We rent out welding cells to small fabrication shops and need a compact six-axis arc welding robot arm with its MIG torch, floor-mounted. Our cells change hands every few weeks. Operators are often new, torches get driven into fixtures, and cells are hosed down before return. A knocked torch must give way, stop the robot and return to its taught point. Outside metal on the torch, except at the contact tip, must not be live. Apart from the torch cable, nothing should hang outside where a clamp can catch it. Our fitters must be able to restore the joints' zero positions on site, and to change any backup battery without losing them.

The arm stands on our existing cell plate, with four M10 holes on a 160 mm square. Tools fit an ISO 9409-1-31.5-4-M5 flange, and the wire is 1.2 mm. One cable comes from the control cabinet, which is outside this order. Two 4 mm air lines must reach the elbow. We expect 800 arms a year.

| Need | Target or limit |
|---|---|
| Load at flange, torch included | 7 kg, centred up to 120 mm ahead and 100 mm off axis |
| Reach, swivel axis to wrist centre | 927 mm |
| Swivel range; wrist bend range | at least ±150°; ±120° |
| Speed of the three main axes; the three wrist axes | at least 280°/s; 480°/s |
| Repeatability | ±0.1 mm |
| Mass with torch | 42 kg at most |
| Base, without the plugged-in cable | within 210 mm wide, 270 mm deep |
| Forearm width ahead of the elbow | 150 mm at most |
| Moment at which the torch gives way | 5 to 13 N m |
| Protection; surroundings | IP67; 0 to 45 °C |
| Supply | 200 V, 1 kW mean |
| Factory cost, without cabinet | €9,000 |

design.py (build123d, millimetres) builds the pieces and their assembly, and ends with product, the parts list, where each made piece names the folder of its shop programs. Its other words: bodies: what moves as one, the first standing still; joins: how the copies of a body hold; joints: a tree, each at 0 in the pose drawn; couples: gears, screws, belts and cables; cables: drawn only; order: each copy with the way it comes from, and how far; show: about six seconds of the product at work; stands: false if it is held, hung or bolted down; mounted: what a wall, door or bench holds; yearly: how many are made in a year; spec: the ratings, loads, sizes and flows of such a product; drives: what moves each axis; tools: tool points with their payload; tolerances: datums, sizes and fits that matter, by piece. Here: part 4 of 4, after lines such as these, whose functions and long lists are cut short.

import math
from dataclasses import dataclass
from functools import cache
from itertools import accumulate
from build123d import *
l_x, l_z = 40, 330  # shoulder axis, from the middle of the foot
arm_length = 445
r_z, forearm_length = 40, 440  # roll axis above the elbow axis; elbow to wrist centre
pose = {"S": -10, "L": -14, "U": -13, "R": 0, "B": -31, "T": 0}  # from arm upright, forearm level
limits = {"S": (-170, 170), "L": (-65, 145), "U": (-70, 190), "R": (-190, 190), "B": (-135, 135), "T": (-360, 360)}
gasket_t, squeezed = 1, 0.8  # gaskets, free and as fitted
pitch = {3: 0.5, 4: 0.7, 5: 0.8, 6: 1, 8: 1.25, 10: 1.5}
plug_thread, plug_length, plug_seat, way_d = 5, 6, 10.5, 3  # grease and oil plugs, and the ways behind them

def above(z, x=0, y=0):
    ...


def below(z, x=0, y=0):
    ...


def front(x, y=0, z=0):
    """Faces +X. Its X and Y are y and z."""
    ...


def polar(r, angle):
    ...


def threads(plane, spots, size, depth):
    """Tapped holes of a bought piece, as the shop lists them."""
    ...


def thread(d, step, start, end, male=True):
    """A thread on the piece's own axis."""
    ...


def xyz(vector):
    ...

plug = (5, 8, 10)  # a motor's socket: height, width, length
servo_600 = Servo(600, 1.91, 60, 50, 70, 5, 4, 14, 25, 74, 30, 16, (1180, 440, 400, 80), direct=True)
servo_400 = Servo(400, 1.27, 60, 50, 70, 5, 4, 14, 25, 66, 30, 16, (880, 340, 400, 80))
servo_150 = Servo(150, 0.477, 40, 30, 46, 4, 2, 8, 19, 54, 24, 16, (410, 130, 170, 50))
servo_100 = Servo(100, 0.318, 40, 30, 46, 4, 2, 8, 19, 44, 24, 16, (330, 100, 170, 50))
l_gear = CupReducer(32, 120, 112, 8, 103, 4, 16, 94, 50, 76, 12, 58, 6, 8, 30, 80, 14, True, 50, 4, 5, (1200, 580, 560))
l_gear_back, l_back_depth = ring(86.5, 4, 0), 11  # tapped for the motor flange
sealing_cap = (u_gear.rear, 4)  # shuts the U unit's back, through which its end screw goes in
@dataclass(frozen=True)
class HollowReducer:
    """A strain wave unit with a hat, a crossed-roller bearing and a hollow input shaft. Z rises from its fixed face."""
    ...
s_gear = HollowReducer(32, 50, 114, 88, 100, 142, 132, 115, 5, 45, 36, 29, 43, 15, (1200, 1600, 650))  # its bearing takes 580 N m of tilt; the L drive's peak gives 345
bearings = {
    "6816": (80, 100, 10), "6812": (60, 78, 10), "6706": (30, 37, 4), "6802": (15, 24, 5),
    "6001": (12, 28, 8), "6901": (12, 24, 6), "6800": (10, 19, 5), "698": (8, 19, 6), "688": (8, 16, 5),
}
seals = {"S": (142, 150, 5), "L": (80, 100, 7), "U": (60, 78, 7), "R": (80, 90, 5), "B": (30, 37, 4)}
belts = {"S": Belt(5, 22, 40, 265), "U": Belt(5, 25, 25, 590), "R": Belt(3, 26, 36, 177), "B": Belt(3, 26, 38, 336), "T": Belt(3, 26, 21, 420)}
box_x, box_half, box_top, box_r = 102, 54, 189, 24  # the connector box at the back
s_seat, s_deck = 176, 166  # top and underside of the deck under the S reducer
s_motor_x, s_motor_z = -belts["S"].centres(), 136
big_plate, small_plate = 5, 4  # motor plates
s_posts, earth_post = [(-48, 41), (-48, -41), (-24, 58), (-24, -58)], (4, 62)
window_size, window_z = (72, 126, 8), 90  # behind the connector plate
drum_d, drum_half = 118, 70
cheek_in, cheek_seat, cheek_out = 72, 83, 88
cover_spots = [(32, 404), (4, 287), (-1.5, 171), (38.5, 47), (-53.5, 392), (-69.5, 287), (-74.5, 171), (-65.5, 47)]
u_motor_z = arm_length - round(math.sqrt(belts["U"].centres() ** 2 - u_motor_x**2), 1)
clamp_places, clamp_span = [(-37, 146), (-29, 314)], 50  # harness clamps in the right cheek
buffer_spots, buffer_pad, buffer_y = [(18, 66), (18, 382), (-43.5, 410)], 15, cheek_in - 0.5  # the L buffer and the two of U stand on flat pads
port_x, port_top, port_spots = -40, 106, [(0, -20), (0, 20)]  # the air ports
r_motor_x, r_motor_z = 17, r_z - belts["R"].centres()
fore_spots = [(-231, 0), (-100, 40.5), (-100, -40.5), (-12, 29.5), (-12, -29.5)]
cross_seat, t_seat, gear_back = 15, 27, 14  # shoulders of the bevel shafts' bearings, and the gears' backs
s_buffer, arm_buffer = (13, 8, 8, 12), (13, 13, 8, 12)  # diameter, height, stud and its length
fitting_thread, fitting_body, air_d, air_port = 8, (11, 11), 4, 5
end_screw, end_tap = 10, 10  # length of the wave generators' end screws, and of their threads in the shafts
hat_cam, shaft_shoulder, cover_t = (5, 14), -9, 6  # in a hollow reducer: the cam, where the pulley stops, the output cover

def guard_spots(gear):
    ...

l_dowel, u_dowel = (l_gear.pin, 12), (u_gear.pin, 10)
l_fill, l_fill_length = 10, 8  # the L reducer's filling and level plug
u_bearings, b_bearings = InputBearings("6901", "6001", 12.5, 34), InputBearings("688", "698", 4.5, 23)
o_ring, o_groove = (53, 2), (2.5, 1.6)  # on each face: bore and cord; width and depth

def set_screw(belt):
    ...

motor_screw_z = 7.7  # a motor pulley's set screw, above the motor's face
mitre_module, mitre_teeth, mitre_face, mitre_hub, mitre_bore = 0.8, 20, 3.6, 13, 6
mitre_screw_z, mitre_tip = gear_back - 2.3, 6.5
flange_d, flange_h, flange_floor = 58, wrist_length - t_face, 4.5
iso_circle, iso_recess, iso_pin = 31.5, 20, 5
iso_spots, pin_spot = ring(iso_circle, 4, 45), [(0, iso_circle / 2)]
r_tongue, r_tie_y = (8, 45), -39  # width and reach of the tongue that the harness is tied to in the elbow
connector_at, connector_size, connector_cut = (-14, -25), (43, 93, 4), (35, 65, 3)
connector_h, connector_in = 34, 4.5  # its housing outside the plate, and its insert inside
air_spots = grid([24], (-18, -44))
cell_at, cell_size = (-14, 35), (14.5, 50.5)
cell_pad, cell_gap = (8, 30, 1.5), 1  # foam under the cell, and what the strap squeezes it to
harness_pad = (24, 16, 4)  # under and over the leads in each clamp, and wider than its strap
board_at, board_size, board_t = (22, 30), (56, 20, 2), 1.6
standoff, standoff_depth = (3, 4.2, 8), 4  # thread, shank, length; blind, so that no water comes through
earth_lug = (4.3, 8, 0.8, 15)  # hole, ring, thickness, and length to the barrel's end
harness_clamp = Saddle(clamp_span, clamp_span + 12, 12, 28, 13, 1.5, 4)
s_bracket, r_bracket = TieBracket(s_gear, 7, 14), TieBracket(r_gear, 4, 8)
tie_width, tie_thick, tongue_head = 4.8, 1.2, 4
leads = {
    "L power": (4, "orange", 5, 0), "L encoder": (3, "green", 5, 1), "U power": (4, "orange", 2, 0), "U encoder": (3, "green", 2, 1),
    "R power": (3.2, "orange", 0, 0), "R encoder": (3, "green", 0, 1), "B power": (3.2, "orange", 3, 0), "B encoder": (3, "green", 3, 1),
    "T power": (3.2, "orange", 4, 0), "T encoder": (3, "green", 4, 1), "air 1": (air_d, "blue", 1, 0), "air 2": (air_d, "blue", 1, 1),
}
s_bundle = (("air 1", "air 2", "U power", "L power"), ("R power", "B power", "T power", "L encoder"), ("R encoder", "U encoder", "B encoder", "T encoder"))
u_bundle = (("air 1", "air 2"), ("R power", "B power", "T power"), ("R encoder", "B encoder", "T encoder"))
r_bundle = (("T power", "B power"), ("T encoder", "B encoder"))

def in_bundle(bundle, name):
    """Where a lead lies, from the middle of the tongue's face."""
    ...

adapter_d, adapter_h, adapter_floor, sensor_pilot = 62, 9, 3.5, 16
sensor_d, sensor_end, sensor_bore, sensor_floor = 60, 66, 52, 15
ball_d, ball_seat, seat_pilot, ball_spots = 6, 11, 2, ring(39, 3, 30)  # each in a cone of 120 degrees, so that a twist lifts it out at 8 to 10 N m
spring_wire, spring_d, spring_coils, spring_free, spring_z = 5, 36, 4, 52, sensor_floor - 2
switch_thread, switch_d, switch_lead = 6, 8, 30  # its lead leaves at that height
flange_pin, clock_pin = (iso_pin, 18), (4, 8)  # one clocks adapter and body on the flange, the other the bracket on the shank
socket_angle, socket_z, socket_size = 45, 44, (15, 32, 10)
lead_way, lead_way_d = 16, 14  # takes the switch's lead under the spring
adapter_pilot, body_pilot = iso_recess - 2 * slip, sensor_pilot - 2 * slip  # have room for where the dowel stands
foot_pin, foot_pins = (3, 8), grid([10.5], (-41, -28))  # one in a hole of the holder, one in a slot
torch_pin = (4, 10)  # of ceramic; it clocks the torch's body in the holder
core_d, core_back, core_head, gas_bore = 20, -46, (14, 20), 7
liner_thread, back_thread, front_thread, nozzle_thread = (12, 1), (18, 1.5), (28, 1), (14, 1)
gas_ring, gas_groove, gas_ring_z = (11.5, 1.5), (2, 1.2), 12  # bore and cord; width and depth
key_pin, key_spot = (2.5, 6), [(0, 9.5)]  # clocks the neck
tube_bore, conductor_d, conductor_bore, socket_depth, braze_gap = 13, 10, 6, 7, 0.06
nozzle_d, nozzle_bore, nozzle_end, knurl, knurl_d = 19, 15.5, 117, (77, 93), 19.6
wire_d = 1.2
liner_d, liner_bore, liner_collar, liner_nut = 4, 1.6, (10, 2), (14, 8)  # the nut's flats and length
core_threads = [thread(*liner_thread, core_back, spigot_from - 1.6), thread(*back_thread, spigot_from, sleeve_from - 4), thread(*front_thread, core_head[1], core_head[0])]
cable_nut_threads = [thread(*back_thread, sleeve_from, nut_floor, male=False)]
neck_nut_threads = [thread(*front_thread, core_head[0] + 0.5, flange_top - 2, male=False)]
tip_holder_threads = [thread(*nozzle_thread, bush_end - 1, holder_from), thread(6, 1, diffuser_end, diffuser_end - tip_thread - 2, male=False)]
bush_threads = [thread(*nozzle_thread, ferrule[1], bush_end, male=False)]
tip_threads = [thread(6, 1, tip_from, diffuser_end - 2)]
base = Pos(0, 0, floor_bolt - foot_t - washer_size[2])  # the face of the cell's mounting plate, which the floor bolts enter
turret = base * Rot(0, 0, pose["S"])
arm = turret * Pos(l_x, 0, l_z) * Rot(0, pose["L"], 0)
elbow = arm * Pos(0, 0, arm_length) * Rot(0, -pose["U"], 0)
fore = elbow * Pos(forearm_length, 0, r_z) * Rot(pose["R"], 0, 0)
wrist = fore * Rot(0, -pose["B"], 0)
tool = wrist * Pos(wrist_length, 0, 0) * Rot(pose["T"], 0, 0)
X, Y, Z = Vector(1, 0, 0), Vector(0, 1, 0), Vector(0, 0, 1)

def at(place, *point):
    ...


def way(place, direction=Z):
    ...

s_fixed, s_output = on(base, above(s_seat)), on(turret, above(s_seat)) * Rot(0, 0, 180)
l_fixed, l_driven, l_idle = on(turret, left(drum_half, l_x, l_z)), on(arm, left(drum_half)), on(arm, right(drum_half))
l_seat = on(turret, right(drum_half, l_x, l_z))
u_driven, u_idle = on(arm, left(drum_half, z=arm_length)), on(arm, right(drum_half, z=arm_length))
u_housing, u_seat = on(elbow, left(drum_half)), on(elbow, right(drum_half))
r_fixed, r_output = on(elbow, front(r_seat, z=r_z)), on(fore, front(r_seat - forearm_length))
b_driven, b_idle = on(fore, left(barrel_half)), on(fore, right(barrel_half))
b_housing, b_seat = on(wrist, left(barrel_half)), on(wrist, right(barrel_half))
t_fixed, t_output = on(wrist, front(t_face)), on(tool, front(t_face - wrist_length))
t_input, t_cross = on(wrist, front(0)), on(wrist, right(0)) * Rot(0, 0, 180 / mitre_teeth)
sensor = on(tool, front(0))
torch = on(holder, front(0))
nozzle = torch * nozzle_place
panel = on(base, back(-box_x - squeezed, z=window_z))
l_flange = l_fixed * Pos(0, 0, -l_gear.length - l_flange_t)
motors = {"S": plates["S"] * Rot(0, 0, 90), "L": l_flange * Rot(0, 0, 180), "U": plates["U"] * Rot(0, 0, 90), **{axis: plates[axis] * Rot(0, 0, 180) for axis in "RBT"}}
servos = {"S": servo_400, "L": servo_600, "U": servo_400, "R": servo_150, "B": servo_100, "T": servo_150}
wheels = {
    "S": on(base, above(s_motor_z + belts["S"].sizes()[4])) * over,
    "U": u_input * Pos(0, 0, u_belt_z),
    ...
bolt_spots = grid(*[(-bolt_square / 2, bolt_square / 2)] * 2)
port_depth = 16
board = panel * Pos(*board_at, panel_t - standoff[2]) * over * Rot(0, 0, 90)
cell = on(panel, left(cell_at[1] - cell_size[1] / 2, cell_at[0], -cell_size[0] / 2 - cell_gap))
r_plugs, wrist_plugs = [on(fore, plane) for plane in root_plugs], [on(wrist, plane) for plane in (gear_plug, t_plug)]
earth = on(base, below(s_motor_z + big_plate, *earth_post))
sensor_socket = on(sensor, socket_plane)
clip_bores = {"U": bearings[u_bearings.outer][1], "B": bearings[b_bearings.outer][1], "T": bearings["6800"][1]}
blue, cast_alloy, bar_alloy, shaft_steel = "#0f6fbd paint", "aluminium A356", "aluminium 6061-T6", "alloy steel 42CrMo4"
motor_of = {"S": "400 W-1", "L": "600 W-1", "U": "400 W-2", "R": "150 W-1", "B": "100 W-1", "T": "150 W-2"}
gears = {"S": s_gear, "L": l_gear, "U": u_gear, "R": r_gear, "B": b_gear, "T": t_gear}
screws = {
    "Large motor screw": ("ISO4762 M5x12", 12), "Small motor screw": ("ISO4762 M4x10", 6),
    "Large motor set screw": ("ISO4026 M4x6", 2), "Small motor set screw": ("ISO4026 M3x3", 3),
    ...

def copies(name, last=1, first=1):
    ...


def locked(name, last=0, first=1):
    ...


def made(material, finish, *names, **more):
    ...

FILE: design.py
def motor_pieces(servo):
    unit = f"AC servo motor {servo.watts} W, 200 V, {servo.torque} N m, 7000 rpm, with shaft seal, 24 V brake {servo.torque} N m and absolute encoder"
    looks = {"Stator": "black paint", "Rotor": "steel", "Brake": "aluminium", "Encoder": "black plastic"}
    tapped = {"Rotor": {"threads": threads(above(servo.reach), [(0, 0)], l_gear.end_bolt, end_tap)}} if servo.direct else {}
    return {f"{part} {servo.watts} W": {"bought": unit, "material": "ABS" if part == "Encoder" else "steel", "finish": finish, "grams": grams, **tapped.get(part, {})} for (part, finish), grams in zip(looks.items(), servo.grams)}


def reducer_pieces(axis):
    gear = gears[axis]
    if isinstance(gear, HollowReducer):
        kind, tapped = "hollow shaft", [threads(below(0), gear.spots(), gear.bolt, 8), threads(above(gear.top), guard_spots(gear), 3, cover_t), []]
    else:
        kind, tapped = "cup", [threads(below(-gear.length), l_gear_back * (gear is l_gear), 4, l_back_depth), threads(Plane.XY, gear.out_spots(), gear.out_bolt, gear.out_t - 0.5), []]
    unit = f"strain wave reducer size {gear.size}, ratio {gear.ratio}, high-torque {kind} unit with crossed-roller bearing and seals"
    return {f"{axis} {part}": {"bought": unit, "material": "steel", "finish": "steel", "grams": grams, "threads": holes} for part, grams, holes in zip(("circular spline", "flexspline", "wave generator"), gear.grams, tapped)}


def bearing_pieces(use, name):
    bore, outside, width = bearings[name]
    unit = f"BEARING {name}" if bore < 20 else f"ball bearing {name}-2RS, {bore} x {outside} x {width}"
    return {f"{use} {part} ring": {"bought": unit, "material": "steel", "finish": "steel"} for part in ("inner", "outer")}


def pulley_piece(servo, belt):
    hub, size = servo.shaft + 1, set_screw(belt)[0]
    return {"bought": f"flanged timing pulley HTD {belt.pitch}M, {belt.driver} teeth, bore {servo.shaft}", "material": "aluminium", "finish": "aluminium", "threads": threads(front(hub, z=motor_screw_z), [(0, 0)], size, hub - servo.shaft / 2)}


def buffer_piece(d, high, stud, reach):
    return {"bought": f"stop bolt M{stud}, steel 10.9, head {d} x {high} with urethane buffer skin", "material": "steel", "finish": blue, "threads": [thread(stud, pitch[stud], 0, -reach)]}


def foam_piece(size):
    return {"bought": "self-adhesive foam pad {} x {} x {}".format(*size), "material": "EPDM foam", "finish": "black rubber"}


air_fitting = {"bought": f"push-in fitting M8 for {air_d} mm air tube", "material": "brass", "finish": "nickel", "threads": [thread(8, pitch[8], 0, -fitting_thread)]}
pieces = {
    **made(cast_alloy, blue, "Pedestal", "Turret", "Lower arm", "Right arm cover", "Left arm cover", "Elbow housing", "Elbow cap", "Forearm", "Right forearm cover", "Left forearm cover", "Wrist body"),
    **made(bar_alloy, blue, "Nose cap"),
    **made("steel C45", "blackened steel", "L hub", "U hub", "B hub", "U sleeve", "B sleeve"),
    **made("steel C45", "black paint", "L sleeve"),
    **made("case-hardening steel 16MnCr5", "blackened steel", "Sensor cap"),
    **made(shaft_steel, "blackened steel", "Sensor plunger"),
    **made(shaft_steel, "steel", "U input shaft", "B input shaft", "T cross shaft", "T input shaft"),
    **made("steel C45", "nickel", "Tool flange"),
    **made(bar_alloy, "aluminium", "L motor flange", "S pulley", "U pulley", "R pulley", "B pulley", "T pulley", "S guard tube", "R guard tube", "Sensor adapter"),
    **made("mild steel S235", "zinc steel", "S motor plate", "U motor plate", "R motor plate", "Wrist motor plate"),
    **made("steel DC01", "zinc steel", "Harness clamp", "Battery strap", "Bottom plate", "S tie bracket", "R tie bracket"),
    **made("mild steel S235", blue, "Connector plate"),
    **made("rubber NBR", "black rubber", "Arm gasket", "Forearm gasket", "Cap gasket", "Bottom gasket", "Connector gasket", "Sensor boot"),
    **made("FR4", "green plastic", "Battery board"),
    **made(bar_alloy, "chrome", "Sensor body"),
    **made("spring steel", "steel", "Sensor spring"),
    **made(cast_alloy, "aluminium", "Torch bracket", "Bracket cap", "Torch holder", "Holder cap"),
    **made("brass C360", "brass", "Torch body", threads=core_threads),
    **made("brass C360", "brass", "Neck collar", "Root ring", "Neck ferrule"),
    **made("brass C360", "brass", "Tip holder", threads=tip_holder_threads),
    **made("phenolic laminate", "black plastic", "Torch sleeve"),
    **made("phenolic laminate", "black plastic", "Cable nut", threads=cable_nut_threads),
    **made("phenolic laminate", "black plastic", "Neck nut", threads=neck_nut_threads),
    **made("phenolic laminate", "brown plastic", "Nozzle insulator", threads=bush_threads),
    **made("copper", "copper", "Neck conductor"),
    **made("brass C260", "black paint", "Torch neck"),
    **made("copper", "nickel", "Gas nozzle", set=True),
    **made("copper", "copper", "Contact tip", threads=tip_threads),
    **{name: piece for servo in (servo_600, servo_400, servo_150, servo_100) for name, piece in motor_pieces(servo).items()},
    **{name: piece for axis in gears for name, piece in reducer_pieces(axis).items()},
    **bearing_pieces("L bearing", "6816"), **bearing_pieces("U bearing", "6812"), **bearing_pieces("B bearing", "6706"),
    **bearing_pieces("U input", u_bearings.inner), **bearing_pieces("U pulley", u_bearings.outer), **bearing_pieces("B input", b_bearings.inner), **bearing_pieces("B pulley", b_bearings.outer),
    **bearing_pieces("T", "6800"), **bearing_pieces("T pulley", "6802"),
    **{f"{axis} lip seal": {"bought": "lip seal {} x {} x {}".format(*size), "material": "rubber NBR", "finish": "black rubber"} for axis, size in seals.items()},
    **{f"{axis} circlip": {"bought": f"circlip DIN 472 for bore {bore}", "material": "spring steel", "finish": "blackened steel", "flexible": True} for axis, bore in clip_bores.items()},
    **{f"{axis} cable tie": {"bought": f"cable tie {tie_width} wide", "material": "PA6", "finish": "black plastic", "flexible": True} for axis in "SUR"},
    **{f"{axis} belt": {"bought": f"toothed belt HTD {belt.length}-{belt.pitch}M-{belt.sizes()[0]}", "material": "rubber", "finish": "black rubber"} for axis, belt in belts.items()},
    **{f"{name}, thread lock": {"bought": standard, "finish": "blackened steel"} for name, (standard, _) in screws.items()},
    **{f"{name}, thread lock": {"bought": screws[name][0], "finish": blue} for name in ("Arm cover screw", "Forearm cover screw", "Elbow cap screw")},
    **{f"{name}, thread lock": {"bought": screws[name][0], "finish": "brass"} for name in ("Sensor cap screw", "Holder foot screw", "Bracket clamp screw", "Holder clamp screw")},
    "S motor pulley": pulley_piece(servo_400, belts["S"]),
    "U motor pulley": pulley_piece(servo_400, belts["U"]),
    "Wrist motor pulley": pulley_piece(servo_100, belts["R"]),
    "Mitre gear": {"bought": f"hardened mitre gear, module {mitre_module}, {mitre_teeth} teeth, bore {mitre_bore}", "material": "steel", "finish": "blackened steel", "threads": threads(front(mitre_hub / 2, z=mitre_screw_z), [(0, 0)], 3, (mitre_hub - mitre_bore) / 2)},
    "L flange O-ring": {"bought": "ORING {}x{}".format(*o_ring)},
    "Neck O-ring": {"bought": "ORING {}x{}".format(*gas_ring), "material": "rubber FKM"},
    "S buffer": buffer_piece(*s_buffer),
    "Arm buffer": buffer_piece(*arm_buffer),
    "Elbow air fitting": air_fitting,
    "Base air fitting": {**air_fitting, "bought": f"bulkhead {air_fitting['bought']}, with seal and M{air_port} port"},
    "Air fitting nut": {"bought": "ISO4035 M8"},
    "Air port plug": {"bought": "ISO7380 M8x6", "finish": "blackened steel"},
    "Grease plug": {"bought": "ISO7380 M6x6", "finish": "blackened steel"},
    "Oil filling plug": {"bought": f"ISO7380 M{l_fill}x{l_fill_length}", "finish": "blackened steel"},
    **{name: {"bought": f"ISO7380 M{plug_thread}x{plug_length}", "finish": finish} for name, finish in (("Oil drain plug", "blackened steel"), ("U grease plug", "blackened steel"), ("R grease plug", blue), ("Wrist grease plug", blue))},
    "U sealing cap": {"bought": "rubber-coated sealing cap {} x {}".format(*sealing_cap), "material": "rubber NBR", "finish": "black rubber"},
    "Supply connector": {"bought": "bulkhead connector size 10B, 75 contacts and earth, 250 V 10 A a contact, keyed, with its seal", "material": "aluminium", "finish": "grey paint", "grams": 260},
    "Standoff": {"bought": f"blind self-clinching standoff M{standoff[0]}, {standoff[2]} long", "material": "steel", "finish": "zinc steel", "threads": threads(above(standoff[2]), [(0, 0)], standoff[0], standoff_depth)},
    "Battery pad": foam_piece(cell_pad),
    "Harness pad": foam_piece(harness_pad),
    "Earth lug": {"bought": "ring terminal M4 for 1.5 mm2", "material": "copper", "finish": "tin"},
    "Earth washer": {"bought": "serrated lock washer DIN 6798 M4", "material": "spring steel", "finish": "zinc steel"},
    "Earth screw": {"bought": "ISO4762 M4x10", "finish": "zinc steel"},
    "Encoder battery": {"bought": "lithium primary cell AA, 3.6 V 2.6 Ah, with lead and keyed plug", "material": "steel", "finish": "purple plastic", "grams": 18},
    "Floor washer": {"bought": "ISO7089 M10", "finish": "blackened steel"},
    "Floor bolt": {"bought": "ISO4762 M10x30", "finish": "blackened steel"},
    **{name: {"bought": "ISO2338 {}x{}".format(*size)} for name, size in (("Flange pin", flange_pin), ("L dowel", l_dowel), ("U dowel", u_dowel), ("Shank dowel", clock_pin), ("Holder dowel", foot_pin), ("Neck key pin", key_pin))},
    "Torch dowel": {"bought": "zirconia dowel {} x {}".format(*torch_pin), "material": "ceramic", "finish": "white plastic", "grams": 0.8},
    "Seat ball": {"bought": f"BALL {ball_d}"},
    "Sensor switch": {"bought": "plunger switch M6, normally closed, 24 V 0.5 A, opens at 0.3 mm, 7 mm overtravel", "material": "steel", "finish": "steel", "grams": 12, "threads": [thread(switch_thread, pitch[switch_thread], adapter_h - 2, spring_z + 7)]},
    "Switch nut": {"bought": f"ISO4035 M{switch_thread}"},
    "Sensor socket": {"bought": "angled socket, 2 poles, keyed, M8 nose", "material": "zinc", "finish": "dark grey paint", "grams": 20, "threads": [thread(8, pitch[8], 0, -4)]},
    "Wire liner": {"bought": f"coiled steel wire liner {liner_d} x {liner_bore} for {wire_d} mm wire, with nipple", "material": "spring steel", "finish": "steel", "flexible": True},
    "Liner nut": {"bought": "liner nut M12 x 1", "material": "brass", "finish": "brass", "threads": [thread(*liner_thread, core_back - liner_collar[1] + liner_nut[1] - 2, core_back - liner_collar[1], male=False)]},
    "Neck sleeve": {"bought": f"braided silica glass-fibre insulating sleeve {tube_bore} x {conductor_d}, 1000 C", "material": "glass", "finish": "white plastic"},
}


# ---------------------------------------------------------------- what moves as one
def motor(axis, *parts):
    return [f"{part} {motor_of[axis]}" for part in parts or ("Stator", "Brake", "Encoder", "Rotor")]


def reducer(axis):
    return [f"{axis} {part}-1" for part in ("circular spline", "flexspline", "wave generator")]


def bearing(use, k=1):
    return [f"{use} inner ring-{k}", f"{use} outer ring-{k}"]


def sized(axis, name):
    """The copy of a piece that the belt drives have in two sizes."""
    large = axis in "SU"
    return f"{'Large' if large else 'Small'} {name}, thread lock-{('SU' if large else 'RBT').index(axis) + 1}"


def motor_pulley(axis):
    return f"{axis} motor pulley-1" if axis in "SU" else f"Wrist motor pulley-{'RBT'.index(axis) + 1}"


def motor_bolts(axis):
    name, group = ("Large motor screw", "SLU") if axis in "SLU" else ("Small motor screw", "RBT")
    count, k = servos[axis].bolts, group.index(axis)
    return locked(name, count * (k + 1), count * k + 1)


def standing(axis):
    return [*motor(axis, "Stator", "Brake", "Encoder"), *motor_bolts(axis)]


def driven(axis):
    return [f"{axis} pulley-1", sized(axis, "pulley set screw")]


def one(*names):
    return [f"{name}-1" for name in names]


def all_locked(*names):
    return [copy for name in names for copy in locked(name)]


torch_parts = one(
    "Torch body", "Torch sleeve", "Cable nut", "Torch dowel", "Neck key pin", "Neck collar", "Neck O-ring", "Neck nut", "Neck conductor", "Neck sleeve", "Torch neck", "Root ring", "Neck ferrule",
    "Wire liner", "Liner nut", "Tip holder", "Nozzle insulator", "Gas nozzle", "Contact tip",
)
bodies = {
    "base": ["Pedestal-1"],
    "turret": [
        *one("Turret", "S flexspline", "S guard tube", "S buffer", "L circular spline", "L motor flange", "L bearing outer ring", "L lip seal"), "S tie bracket-2", "S cable tie-2",
        *standing("L"), *copies("L flange O-ring", 2), *all_locked("S guard screw", "S ring screw", "L reducer screw", "L flange screw"),
    ],
    "lower arm": [
        *one("Lower arm", "Right arm cover", "Left arm cover", "L flexspline", "L hub", "L sleeve", "L bearing inner ring", "U flexspline", "U hub", "U sleeve", "U bearing inner ring", "U circlip", "U motor plate", "U belt"),
        *one("Oil filling plug", "Oil drain plug", "U input outer ring", "U pulley outer ring"), *copies("L dowel", 2), *copies("U dowel", 2), *copies("U grease plug", 2),
        *standing("U"), *copies("Arm buffer", len(buffer_spots)), *copies("Harness clamp", 2), *copies("Harness pad", 4), *copies("Arm gasket", 2),
        *all_locked("L output screw", "L hub screw", "L sleeve screw", "U output screw", "U hub screw", "U sleeve screw", "U plate screw", "Harness clamp screw", "Arm cover screw"),
    ],
    "elbow": [
        *one("Elbow housing", "Elbow cap", "Cap gasket", "U circular spline", "U sealing cap", "U bearing outer ring", "U lip seal", "U cable tie", "R circular spline", "R lip seal", "R motor plate", "R belt"),
        *standing("R"), *copies("Air port plug", 2), *copies("Elbow air fitting", 2), *all_locked("U reducer screw", "R deck screw", "R plate screw", "Elbow cap screw"),
    ],
    "forearm": [
        *one("Forearm", "Right forearm cover", "Left forearm cover", "R flexspline", "R guard tube", "B flexspline", "B hub", "B sleeve", "B bearing inner ring", "B circlip", "B belt", "T belt", "T pulley outer ring"),
        *one("B input outer ring", "B pulley outer ring", "R tie bracket", "R cable tie"), *standing("B"), *standing("T"), *copies("R grease plug", 2), *copies("Wrist motor plate", 2), *copies("Forearm gasket", 2),
        *all_locked("R guard screw", "R ring screw", "B output screw", "B hub screw", "B sleeve screw", "Wrist plate screw", "Forearm cover screw"),
    ],
    "wrist": [*one("Wrist body", "Nose cap", "B circular spline", "B bearing outer ring", "B lip seal", "T circular spline"), *copies("Wrist grease plug", 2), *copies("T outer ring", 4), *copies("T circlip", 2), *all_locked("B reducer screw", "T reducer screw")],
    # the sensor's plunger, and the torch on it, break away in a crash; they are listed as seated
    "flange": [
        *one("Tool flange", "T flexspline", "Sensor adapter", "Flange pin", "Sensor body", "Sensor spring", "Sensor plunger", "Sensor cap", "Sensor boot", "Sensor switch", "Switch nut", "Sensor socket", "Torch bracket", "Shank dowel", "Bracket cap", "Torch holder", "Holder cap"),
        *torch_parts, *copies("Seat ball", 3), *copies("Holder dowel", 2), *all_locked("T output screw", "Trip screw", "Adapter screw", "Sensor body screw", "Sensor cap screw", "Holder foot screw", "Bracket clamp screw", "Holder clamp screw"),
    ],
    "S input": ["S wave generator-1", *driven("S")],
    "L rotor": ["L wave generator-1", *locked("L end screw"), *motor("L", "Rotor")],
    "U input": [*one("U wave generator", "U input shaft", "U input inner ring", "U pulley inner ring"), *locked("U end screw"), *driven("U")],
    "R input": ["R wave generator-1", *driven("R")],
    "B input": [*one("B wave generator", "B input shaft", "B input inner ring", "B pulley inner ring"), *locked("B end screw"), *driven("B")],
    "T input": [*one("T wave generator", "T input shaft"), *locked("T end screw"), "Mitre gear-2", *locked("Gear set screw", 2, 2), *copies("T inner ring", 4, 3)],
    "T cross": [*one("T cross shaft", "Mitre gear", "T pulley inner ring"), *locked("Gear set screw", 1), *copies("T inner ring", 2), *driven("T")],
    **{f"{axis} rotor": [*motor(axis, "Rotor"), motor_pulley(axis), sized(axis, "motor set screw")] for axis in belts},
}


def hinge(name, carrier, moves, place, direction=Z):
    span = {"range": [end - pose[name] for end in limits[name]]} if name in limits else {}
    return {"name": name, "type": "hinge", "on": carrier, "moves": moves, "at": at(place), "axis": way(place, direction), **span}


carriers = {"S": "base", "L": "turret", "U": "lower arm", "R": "elbow", "B": "forearm", "T": "forearm"}
joints = [
    hinge("S", "base", "turret", s_fixed),
    hinge("L", "turret", "lower arm", arm, Y),
    hinge("U", "lower arm", "elbow", elbow, -Y),
    hinge("R", "elbow", "forearm", r_fixed),
    hinge("B", "forearm", "wrist", fore, -Y),
    hinge("T", "wrist", "flange", t_fixed),
    hinge("S input", "base", "S input", s_fixed),
    hinge("U input", "lower arm", "U input", u_driven),
    hinge("R input", "elbow", "R input", r_fixed),
    hinge("B input", "forearm", "B input", b_driven),
    hinge("T input", "wrist", "T input", t_fixed),
    hinge("T cross", "wrist", "T cross", t_cross * Pos(0, 0, cross_seat)),
    *[hinge(f"{axis} rotor", carrier, f"{axis} rotor", motors[axis]) for axis, carrier in carriers.items()],
]
# U and B turn their circular splines, which adds one to the ratio
couples = [
    *[{"follows": f"{axis} {'rotor' if axis == 'L' else 'input'}", "drive": axis, "ratio": -gear.ratio - (axis in "UB"), "between": [f"{axis} wave generator-1", f"{axis} {'circular spline' if axis in 'UB' else 'flexspline'}-1"], "unit": True} for axis, gear in gears.items()],
    {"follows": "T cross", "drive": "T input", "ratio": -1, "between": ["Mitre gear-1", "Mitre gear-2"]},
    *[{"follows": f"{axis} rotor", "drive": f"{axis} {'cross' if axis == 'T' else 'input'}", "between": [motor_pulley(axis), f"{axis} pulley-1"], "belt": f"{axis} belt-1"} for axis in belts],
]
# N m rated and peak, and degrees a second. Rated: the motor's torque times the overall ratio (91, 120, 81, 69, 75, 40) at 70 to 77 %; R at 57 %, as its hollow shaft has seals, and T likewise for its mitre gears.
# The wrist allows 17, 17 and 10 N m. Peak: under the repeated peak of the reducers (281, 459, 178, 44, 44 and 23).
ratings = {"S": (80, 178, 375), "L": (170, 333, 315), "U": (72, 137, 410), "R": (19, 34, 550), "B": (18, 34, 550), "T": (11, 18, 1000)}
drives = [{"joint": axis, "by": motor(axis, "Stator", "Rotor"), "rated": rated, "peak": peak, "speed": speed, "brake": True, **({"with": "B"} if axis == "T" else {})} for axis, (rated, peak, speed) in ratings.items()]

# Hub and sleeve flanges, reducer seats, plugs and air fittings go in with sealant, and thread lock seals the screws in through holes
joins = [
    *[[f"{axis} lip seal-1", seat, "press"] for axis, seat in zip("SLURB", one("Pedestal", "Turret", "Elbow housing", "Elbow housing", "Wrist body"))],
    ["U sealing cap-1", "U circular spline-1", "press"],
    *[[f"{axis} bearing inner ring-1", f"{axis} sleeve-1", "press"] for axis in "LU"],
    ["B bearing outer ring-1", "Wrist body-1", "press"],
    *[[f"{axis} {use} inner ring-1", f"{axis} input shaft-1", "press"] for axis in "UB" for use in ("input", "pulley")],
    *[[copy, f"{axis} hub-1", "press"] for axis in "LU" for copy in copies(f"{axis} dowel", 2)],
    *[[f"T inner ring-{k}", shaft, "press"] for k, shaft in enumerate(one("T cross shaft", "T cross shaft", "T input shaft", "T input shaft"), 1)],
    ["T pulley inner ring-1", "T pulley-1", "glue"],
    *[[copy, "Connector plate-1", "press"] for copy in copies("Standoff", 4)],
    ["Nose cap-1", "T circular spline-1", "press"],
    ["Flange pin-1", "Sensor adapter-1", "press"],
    ["Neck key pin-1", "Torch body-1", "press"],
    ["Torch dowel-1", "Torch body-1", "glue"],
    *[[copy, "Torch bracket-1", "press"] for copy in ("Shank dowel-1", *copies("Holder dowel", 2))],
    ["Sensor boot-1", "Sensor cap-1", "press"],  # stretched on
    *[[copy, "Sensor plunger-1", "glue"] for copy in copies("Seat ball", 3)],
    *[[copy, seat, "glue"] for copy, seat in zip(copies("Harness pad", 4), ("Lower arm-1", "Lower arm-1", *copies("Harness clamp", 2)))],
    *[[tie, tongue, "tie"] for tie, tongue in zip((*copies("S cable tie", 2), *one("U cable tie", "R cable tie")), (*copies("S tie bracket", 2), *one("R motor plate", "R tie bracket")))],
    ["Battery pad-1", "Connector plate-1", "glue"],
    ["Bracket cap-1", "Sensor plunger-1", "clamp"],
    ["Torch holder-1", "Torch sleeve-1", "clamp"],
    *[["Neck conductor-1", end, "solder"] for end in one("Neck collar", "Tip holder")],  # silver brazed with a flame, before the neck is coated
    *[[band, "Torch neck-1", "solder"] for band in one("Root ring", "Neck ferrule")],
    ["Nozzle insulator-1", "Gas nozzle-1", "press"],
    ["Gas nozzle-1", "Nozzle insulator-1", "stake"],
]


# ---------------------------------------------------------------- order of assembly
def put(what, place=None, direction=Z, travel=40):
    return {"put": [what] if isinstance(what, str) else what, **({"from": way(place, direction), "travel": travel} if place else {})}


def group(name, *steps):
    return {"group": name, "steps": list(steps)}


def laid(copy):
    return {"put": [copy], "in_place": "wound"}  # an endless belt, laid over a pulley's flange


def tied(copy):
    return {"put": [copy], "in_place": "tied"}


def motor_group(axis, plate, *more):
    place = motors[axis]
    return group(f"{axis} motor", put(motor(axis)), put(plate, place), put(motor_bolts(axis), place, -Z, 20), put(motor_pulley(axis), place), put(sized(axis, "motor set screw"), place, X, 20), *more)


def hollow_group(axis, place, k):
    return group(
        f"{axis} reducer", put(reducer(axis)), put(f"{axis} guard tube-1", place, Z, 90), put(f"{axis} tie bracket-{k}", place), put(locked(f"{axis} guard screw"), place), tied(f"{axis} cable tie-{k}"),
        put(f"{axis} pulley-1", place, -Z), put(sized(axis, "pulley set screw"), wheels[axis], X, 20),
    )


def dowel_steps(axis, place):
    return [put(copy, place, -Z, 15) for copy in copies(f"{axis} dowel", 2 * bool(gears[axis].pin))]


def hub_groups(axis, place):
    return [
        group(f"{axis} shaft", put(f"{axis} input shaft-1"), put(bearing(f"{axis} input"), place, -Z, 50), put(bearing(f"{axis} pulley"), place)),
        group(f"{axis} hub", put(f"{axis} hub-1"), *dowel_steps(axis, place), put(f"@{axis} shaft", place, Z, 70), put(f"{axis} circlip-1", place)),
    ]


def bevel_group(name, k, place):
    return group(name, put(f"{name}-1"), put(bearing("T", 2 * k - 1), place, Z, 50), put(bearing("T", 2 * k), place, Z, 50), put(f"Mitre gear-{k}", place, -Z, 20), put(locked("Gear set screw", k, k), place, X, 15))


def fork_steps(axis, driven_end, idle_end, *between):
    """Hub and sleeve go in through the cheeks."""
    return [
        put(f"@{axis} hub", driven_end, Z, 60), put(locked(f"{axis} output screw"), driven_end), put(locked(f"{axis} hub screw"), driven_end), *between,
        put(f"{axis} sleeve-1", idle_end, Z, 60), put(locked(f"{axis} sleeve screw"), idle_end),
    ]


def pulley_steps(axis, wheel=""):
    return [put(wheel or f"{axis} pulley-1", wheels[axis]), put(sized(axis, "pulley set screw"), wheels[axis], X, 25)]


def cover_steps(frame, limb, spots):
    count = len(spots)
    return [
        step for k, (side, outward) in enumerate((("Right", -Y), ("Left", Y)))
        for step in (put(f"{limb} gasket-{k + 1}", frame, outward), put(f"{side} {limb.lower()} cover-1", frame, outward, 50), put(locked(f"{limb} cover screw", count * (k + 1), count * k + 1), frame, outward))
    ]


order = [
    hollow_group("S", s_output, 2),
    group("L reducer", put("L motor flange-1"), put("L flange O-ring-1", l_flange), put(reducer("L"), l_flange), put(locked("L flange screw"), l_flange, -Z), put("L flange O-ring-2", l_flange, -Z)),
    group(
        "turret", put("Turret-1"), put(bearing("L bearing"), l_seat), put("L lip seal-1", l_seat), put("@L reducer", l_fixed, Z, 80), put(locked("L reducer screw"), l_fixed),
        put("@S reducer", base, -Z, 70), put(locked("S ring screw"), base, -Z), put("S buffer-1", base, -Z),
    ),
    # the S and R belts go in on their motors' pulleys, and slide onto the reducers', which have no flanges
    motor_group("S", "S motor plate-1", put("S tie bracket-1", base, -Z), put(locked("Tie bracket screw"), base, -Z), tied("S cable tie-1"), laid("S belt-1")),
    put("Pedestal-1"), put("S lip seal-1", base), put("@turret", base, Z, 90), put(locked("S deck screw"), base, -Z, 25),
    put("@S motor", base, -Z, 170), put(locked("S plate screw"), base, -Z), put(copies("Grease plug", 2), base, X),
    *[put(copy, earth) for copy in one("Earth lug", "Earth washer", "Earth screw")],
    group("lower arm", put("Lower arm-1"), put(copies("Arm buffer", len(buffer_spots)), arm, Y, 20)),
    group("L hub", put("L hub-1"), *dowel_steps("L", l_driven)),
    put("@lower arm", arm, Z, 140), *fork_steps("L", l_driven, l_idle, put(motor("L"), l_idle, Z, 150), put(motor_bolts("L"), l_idle, Z, 140)),
    put(locked("L end screw"), l_driven, Z, 70), put(one("Oil drain plug", "Oil filling plug"), l_driven),
    group(
        "elbow", put("Elbow housing-1"), put(bearing("U bearing"), u_seat), put("U lip seal-1", u_seat), put(reducer("U"), u_housing, Z, 50), put(locked("U reducer screw"), u_housing),
        put("R lip seal-1", r_fixed), put(copies("Elbow air fitting", 2), elbow, -Z, 15), put(copies("Air port plug", 2), elbow),
    ),
    *hub_groups("U", u_driven),
    motor_group("U", "U motor plate-1"),
    put("@elbow", arm, Z, 120), *fork_steps("U", u_driven, u_idle, put(locked("U end screw"), u_idle, Z, 140), put("U sealing cap-1", u_idle, Z, 130)),
    put(copies("U grease plug", 2), u_driven), *pulley_steps("U"), put("@U motor", arm, Y, 140), put(locked("U plate screw"), arm, Y), laid("U belt-1"),
    bevel_group("T input shaft", 2, t_input),
    bevel_group("T cross shaft", 1, t_cross),
    group(
        "wrist", put("Wrist body-1"), put(bearing("B bearing"), b_seat), put("B lip seal-1", b_seat),
        put("@T input shaft", t_input, Z, 70), put("T circlip-2", t_input), put(reducer("T"), t_fixed), put(locked("T reducer screw"), t_fixed), put(locked("T end screw"), t_fixed), put("Nose cap-1", t_fixed),
        put("Tool flange-1", t_fixed), put(locked("T output screw"), t_fixed), put(reducer("B"), b_housing), put(locked("B reducer screw"), b_housing), put(copies("Wrist grease plug", 2), wrist),
    ),
    *hub_groups("B", b_driven),
    group("T pulley", put("T pulley-1"), put(bearing("T pulley"), t_cross, -Z)),
    hollow_group("R", r_output, 1),
    motor_group("B", "Wrist motor plate-1"),
    motor_group("T", "Wrist motor plate-2"),
    group(
        "forearm", put("Forearm-1"), put("@R reducer", fore, -X, 60), put(locked("R ring screw"), fore, -X), *[put(copy, place) for copy, place in zip(copies("R grease plug", 2), r_plugs)], put("@wrist", fore, X, 90),
        *fork_steps("B", b_driven, b_idle, put(locked("B end screw"), b_idle, Z, 80), put("@T cross shaft", b_idle, Z, 60), put("T circlip-1", b_idle)), *pulley_steps("B"), *pulley_steps("T", "@T pulley"),
        put("@B motor", fore, Y, 110), put(locked("Wrist plate screw", 4), fore, Y), laid("B belt-1"), put("@T motor", fore, -Y, 110), put(locked("Wrist plate screw", 8, 5), fore, -Y), laid("T belt-1"),
    ),
    motor_group("R", "R motor plate-1", tied("U cable tie-1"), laid("R belt-1")),
    put("@forearm", r_fixed, Z, 70), put(locked("R deck screw"), r_fixed, -Z, 20), put("@R motor", r_fixed, -Z, 120), put(locked("R plate screw"), r_fixed, -Z),
    *[group(f"clamp {k}", put(f"Harness clamp-{k}"), put(f"Harness pad-{k + 2}", arm, Y, 15)) for k in (1, 2)],
    put(copies("Harness pad", 2), arm, -Y), put("@clamp 1", arm, -Y), put("@clamp 2", arm, -Y), put(locked("Harness clamp screw"), arm, -Y),
    group(
        "connector plate", put("Connector plate-1"), put(copies("Standoff", 4), panel), put("Supply connector-1", panel), put(locked("Connector screw"), panel),
        put(copies("Base air fitting", 2), panel, -Z), put(copies("Air fitting nut", 2), panel), put("Battery board-1", panel, -Z), put(locked("Board screw"), panel, -Z),
        put("Battery pad-1", panel, -Z), put("Encoder battery-1", panel, -Z), put("Battery strap-1", panel, -Z), put(locked("Strap screw"), panel, -Z),
    ),
    put("Connector gasket-1", panel), put("@connector plate", panel), put(locked("Connector plate screw"), panel),
    put("Bottom gasket-1", base, -Z), put("Bottom plate-1", base, -Z), put(locked("Bottom plate screw"), base, -Z),
    *cover_steps(arm, "Arm", cover_spots), *cover_steps(fore, "Forearm", fore_spots),
    put("Cap gasket-1", elbow, -X), put("Elbow cap-1", elbow, -X), put(locked("Elbow cap screw"), elbow, -X),
    *[{"put": [f"{name}-{k}"], "path": [[0, 0, 45], [2 * x, 2 * y, 0]]} for name in ("Floor washer", "Floor bolt") for k, (x, y) in enumerate(bolt_spots, 1)],
    group("adapter", put("Sensor adapter-1"), put("Flange pin-1", sensor, -Z)),
    group("switch", put("Sensor switch-1"), put("Switch nut-1", sensor, -Z)),
    group(
        "sensor", put("Sensor body-1"), put("@switch", sensor, Z, 70), put("Sensor socket-1", sensor_socket, Z, 15), put("Sensor spring-1", sensor, Z, 70), put("Sensor plunger-1", sensor),
        put(copies("Seat ball", 3), sensor), put("Sensor cap-1", sensor, Z, 80), put(locked("Sensor cap screw"), sensor), put(locked("Trip screw"), sensor, Z, 90), put("Sensor boot-1", sensor, Z, 70),
    ),
    put("@adapter", sensor), put(locked("Adapter screw"), sensor), put("@sensor", sensor), put(locked("Sensor body screw"), sensor, Z, 80),
    group("bracket", put("Torch bracket-1"), put("Shank dowel-1", tool, -Y, 15), put(copies("Holder dowel", 2), tool, Y, 15)),
    put("@bracket", tool, Y), put("Bracket cap-1", tool, -Y), put(locked("Bracket clamp screw"), tool, -Y), put("Torch holder-1", tool, Y), put(locked("Holder foot screw"), tool, Y),
    group("nozzle", put("Gas nozzle-1"), put("Nozzle insulator-1", nozzle, -Z)),
    # the inner tube, its sleeve and the outer tube are slid together straight, and bent as one
    group(
        "neck", put("Neck conductor-1"), {"put": ["Neck sleeve-1"], "along": "Neck conductor-1"}, {"put": ["Torch neck-1"], "along": "Neck conductor-1"},
        put("Root ring-1", torch, -Z), put("Neck ferrule-1", nozzle), put("Neck collar-1", torch, -Z), put("Tip holder-1", nozzle), put("Neck O-ring-1", torch, -Z, 15),
    ),
    group(
        "torch", put("Torch body-1"), put("Torch sleeve-1", torch, -Z, 60), put("Torch dowel-1", torch, X, 15), put("Cable nut-1", torch, -Z), put("Neck key pin-1", torch), put("@neck", torch),
        {"put": ["Neck nut-1"], "along": "Torch neck-1"}, {"put": ["Wire liner-1"], "in_place": "threaded"}, put("Liner nut-1", torch, -Z), put("Contact tip-1", nozzle), put("@nozzle", nozzle, Z, 80),
    ),
    put("@torch", tool, -Y), put("Holder cap-1", tool, -Y), put(locked("Holder clamp screw"), tool, Y),
]

# ---------------------------------------------------------------- harness
links = {"base": base, "turret": turret, "lower arm": arm, "elbow": elbow, "forearm": fore, "flange": sensor}
lane, bend = 4.2, 3.3  # between leads; their bends' radius, in diameters
panel_x = -box_x - squeezed
insert_x, insert_y, insert_z = panel_x + connector_in, -connector_at[0], window_z + connector_at[1]  # the middle of the insert's back
past_motor = servo_400.size / 2 + 9  # where the leads pass the S motor
loop_y, loop_r = cheek_out + 6.5, servo_600.size / 2 + 9  # the slack loop, well clear of the L motor's end cap, which it winds onto as the arm leans back
clamp_y = cheek_seat + harness_clamp.height / 2


def cable(d, colour, corners):
    """A lead through corners (link, x, y, z), each rounded."""
    points = [(links[link] * Pos(*point)).position for link, *point in corners]
    ways = [(b - a).normalized() for a, b in zip(points, points[1:])]
    through = [[corners[0][0], xyz(points[0]), xyz(ways[0])]]
    for (link, *_), corner, into, out in zip(corners[1:], points[1:], ways, ways[1:]):
        leg = bend * d * math.tan(math.radians(into.get_angle(out)) / 2)
        through += [[link, xyz(corner - into * leg), xyz(into)], [link, xyz(corner + out * leg), xyz(out)]][: 2 if leg > 0.3 else 1]
    return {"d": d, "finish": f"{colour} plastic", "through": [*through, [corners[-1][0], xyz(points[-1]), xyz(ways[-1])]]}


def socket(name, face):
    """The middle of a face of a lead's socket, on the link that carries its motor."""
    axis, kind = name.split()
    link = carriers[axis]
    place = links[link].inverse() * motors[axis] * Pos(*servos[axis].socket("brake" if kind == "power" else "encoder"))
    toward = Vector(way(place.inverse(), face))
    return (link, *at(place, *(side * size / 2 for side, size in zip(toward, plug))))


def from_insert(y, z, out):
    """Straight out of the insert's back, and aslant to the S motor's side."""
    return [(insert_x, y, z), (insert_x + 7, y, z), (insert_x + 7 + max(out - y, 12), out, z)]


def up_the_base(name, column, row):
    """From the connector plate round the S motor, and up through the guard tube from tie to tie."""
    x, y = in_bundle(s_bundle, name)
    x = -s_bracket.face - x
    if "air" in name:
        u, v = air_spots[row]
        start = [(panel_x + 4, -u, window_z + v), (panel_x + 19, -u, window_z + v), (panel_x + 37, -past_motor, window_z + v)]
    else:
        start = from_insert(insert_y + 6 + 6 * row, insert_z + 8 + column * lane, past_motor + row * lane)
    start += [(-14, *start[-1][1:]), (x, y, s_motor_z - 37), (x, y, s_motor_z + 4)]
    return [*(("base", *point) for point in start), *(("turret", x, y, s_seat + s_gear.top + up) for up in (-4, 38))]

def round_the_shoulder(column, row):
    """Along a flat of the L motor, through the sleeve, and round the motor's end to the first clamp."""
    angle, across = -90 - 45 * row, (2 - column) * 4.8
    x, z, _ = Vector(polar(servo_600.size / 2 + 2.3, angle)) + Vector(polar(across, angle + 90))
    y, r = -loop_y - row * 3.6 - 1.7 * (3 - column), loop_r + column * 2.5
    first = angle + 60 - 9 * column
    turns = [first + (62 - first) * k / (3 + row) for k in range(4 + row)]
    reach = r / math.cos(math.radians(turns[1] - turns[0]) / 2)
    loop = [("lower arm", u, y, v) for u, v in (polar(reach, a) for a in turns)]
    return [("turret", l_x + x, -14, l_z + z), ("turret", l_x + x, y, l_z + z), *loop, ("lower arm", clamp_places[0][0] + 30 + (column - 2) * lane, -loop_y - row * lane, 92 + 2 * column)]


def under_clamp(k, column, row, ends=(-22, 16)):
    """Two leads, one on the other, press into both pads."""
    (x, z), other = clamp_places[k], next(d for d, _, *place in leads.values() if place == [column, 1 - row])
    return [("lower arm", x + (column - 2) * lane, -clamp_y - (row - 0.5) * other, z + end) for end in ends]


def through_the_elbow(name, column, row):
    """Over the flange's screws, through the sleeve and the tie; and where the lead lies in that tie."""
    x, z, y = (column - 2) * lane, (row - 0.5) * lane, -loop_y - row * lane
    u, v = in_bundle(u_bundle, name)
    return [("lower arm", x - 10, y, arm_length - 60), ("lower arm", x, y, arm_length + z), ("lower arm", x, -drum_half, arm_length + z), ("elbow", r_motor_x + u, r_tie_y - 9, v)], (r_motor_x + u, v)


def route(name, column, row):
    corners, axis = up_the_base(name, column, row), name[0]
    if axis == "L":
        end = socket(name, Y)
        return [*corners, ("turret", end[1], 6 * row - 14, end[3]), end]
    corners += round_the_shoulder(column, row) + under_clamp(0, column, row)[: 1 if axis == "U" else 2]
    if axis == "U":
        end, dive = socket(name, -Y), u_motor_z - 20 + row * lane
        return [*corners, ("lower arm", corners[-1][1], corners[-1][2], dive), ("lower arm", end[1], -64, dive), ("lower arm", end[1], -44, end[3]), end]
    upward, (x, z) = through_the_elbow(name, column, row)
    corners += under_clamp(1, column, row) + upward
    if axis == "R":
        end = socket(name, X)
        return [*corners, ("elbow", x, end[2] - 1, z), ("elbow", x - 28, end[2], end[3]), end]
    corners.append(("elbow", x, r_tie_y + 15, z))
    if axis == "a":
        y = port_spots[row][1]
        return [*corners, ("elbow", x - 5, -24 - 4 * row, r_z + 18), ("elbow", port_x, y, r_z + 25), ("elbow", port_x, y, port_top - port_depth - 4)]
    y, z = in_bundle(r_bundle, name)
    y += r_bracket.face
    corners += [("elbow", x - 26, -26, r_z + z - 8), ("elbow", x - 26, y, r_z + z), ("forearm", -255, y, z)]
    if name == "T power":
        end = socket(name, -X)
        return [*corners, ("forearm", -222, end[2], end[3]), end]
    if name == "T encoder":
        end = socket(name, -Y)
        return [*corners, ("forearm", end[1], y, end[3]), end]
    side = 1 if socket(name, X)[3] > 0 else -1
    end = socket(name, Z * side)
    return [*corners, ("forearm", -205, -8, side * 28), ("forearm", end[1], max(end[2], -16), side * 28), end]


def to_s_motor(name):
    end = socket(name, -X)
    return [*(("base", *point) for point in from_insert(insert_y + 12, max(end[3], insert_z - 28), end[2])), end]


def board_plug(k, out=0):
    """A point in front of a plug of the battery board."""
    return at(base.inverse() * board, board_plugs[k], 0, board_t + out)


cell_top = at(base.inverse() * cell, cell_size[0] / 2, 0, cell_size[1] - 4)
board_plugs = (-15, 0, 15)  # cell and spare cell on two poles, encoders on three
earth_z, lug_z, lug_end = insert_z - 15, s_motor_z + big_plate - 2, earth_post[0] + earth_lug[3]
switch_run = [(switch_d / 2, switch_lead), (lead_way - 5.5, switch_lead), (lead_way - 5.5, adapter_h + 1.2), (lead_way + 5.5, adapter_h + 1.2), (lead_way + 5.5, socket_z), (sensor_bore / 2, socket_z)]  # radius, height
# Rails, all from the controller cabinet through the supply connector. The cabinet fuses them, and its two-channel stop circuit cuts the amplifiers and the brake supply.
#   Motors, 200 V three-phase from one amplifier each: L 4.9 A (14.7 A peak), S and U 2.5 A (9.3 A), R and T 1.6 A (5.6 A), B 0.9 A (3.2 A). Power leads, 4 x 0.75 (L), 4 x 0.5 and 4 x 0.25 mm2.
#   Each L phase has two contacts of 10 A. With 21 for the phases, 12 for the brakes, 24 for the encoders, 6 for their screens and 2 for the battery, 65 of the 75 are taken.
#   Earth, 1.5 mm2 from the connector to a screw of its own in the pedestal; the fourth core of each power lead earths its motor and the link that carries it.
#   Brakes, 24 V from one brake output each: 0.3 A for S, L and U, 0.25 A for R, B and T. Two more cores of each power lead.
#   Encoders, 5 V 0.1 A each and a serial pair to each amplifier's input. Encoder leads.
#   Turn counters, 3.6 V 0.2 mA from the battery, through the board to the connector, and on two more cores of each encoder lead.
#   Shock sensor, 24 V 10 mA into the stop circuit. The switch is wired to the sensor's socket, whose lead runs outside with the torch cable.
cables = [
    *[cable(d, colour, route(name, column, row)) for name, (d, colour, column, row) in leads.items()],
    cable(4, "orange", to_s_motor("S power")),
    cable(3, "green", to_s_motor("S encoder")),
    cable(2.4, "yellow", [("base", *point) for point in (*from_insert(insert_y + 8, earth_z, past_motor + 4), (lug_end + 12, past_motor + 4, earth_z), (lug_end + 12, earth_post[1], lug_z), (lug_end, earth_post[1], lug_z))]),
    cable(1.2, "grey", [("flange", *polar(r, socket_angle), z) for r, z in switch_run]),
    cable(1.4, "red", [("base", *point) for point in (cell_top, Vector(cell_top) - (0, 10, 0), Vector(board_plug(0, 8)) + (0, 9, 0), board_plug(0, 8), board_plug(0))]),
    cable(1.4, "red", [("base", *point) for point in (board_plug(2), board_plug(2, 8), (insert_x + 9, insert_y - 12, insert_z + 24), (insert_x, insert_y - 12, insert_z + 24))]),
]

product = {
    "name": "Six-axis arc welding robot arm, 7 kg payload, 927 mm reach",
    "yearly": 800,
    "pieces": pieces,
    "bodies": bodies,
    "joins": joins,
    "joints": joints,
    "couples": couples,
    "drives": drives,
    "tools": [{"on": "Tool flange-1", "at": at(tool), "payload_kg": 7}],  # sensor, bracket and torch take about 1.5 kg of it
    "order": order,
    "show": [
        {"move": {"S": -35, "L": 38, "U": -12, "R": 25, "B": -10, "T": -60}, "seconds": 1.3},
        {"move": {"S": 30, "L": 44, "U": -4, "R": -25, "B": -16, "T": 60}, "seconds": 2.2, "steady": True},
        {"move": {"S": 60, "L": 5, "U": 25, "R": 95, "B": 70, "T": 310}, "seconds": 1.3},
        {"move": {"S": 0, "L": 0, "U": 0, "R": 0, "B": 0, "T": 0}, "seconds": 1.3},
    ],
    "stands": False,  # it is bolted to the cell's mounting plate
    "mounted": ["Pedestal-1", *copies("Floor bolt", 4)],
    "cables": cables,
    "tolerances": {
        "Tool flange": {"datums": [[flange_d / 2 - 3, 0, flange_h], [iso_recess / 2, 0, flange_h - 2]], "features": [{"at": [*pin_spot[0], flange_h / 2], "size": "H7", "position": 0.02}]},
        "Sensor adapter": {"datums": [[adapter_d / 2 - 3, 0, 0], [adapter_pilot / 2, 0, -1]], "features": [{"at": [*pin_spot[0], adapter_h / 2], "position": 0.02}, {"at": [sensor_pilot / 2, 0, adapter_h - 1.5], "position": 0.02}]},
        "Sensor body": {"datums": [[sensor_d / 2 - 3, 0, adapter_h], [body_pilot / 2, 0, adapter_h - 0.7]], "features": [{"at": [*pin_spot[0], adapter_h + 2], "size": "H7", "position": 0.02}]},
    },
    "spec": {
        "grams": 35500,  # 34 kg, and about 1.5 kg for sensor, bracket and torch
        "volts": 200, "watts": 1000, "ip": 67, "celsius": [0, 45],
        "flows": [{"of": "argon", "bar": 0.2, "in": at(torch, 2.6, 0, core_back - 3), "out": at(nozzle, 5.5, 0, nozzle_end - 2), "bore": 0.8}],
    },
}
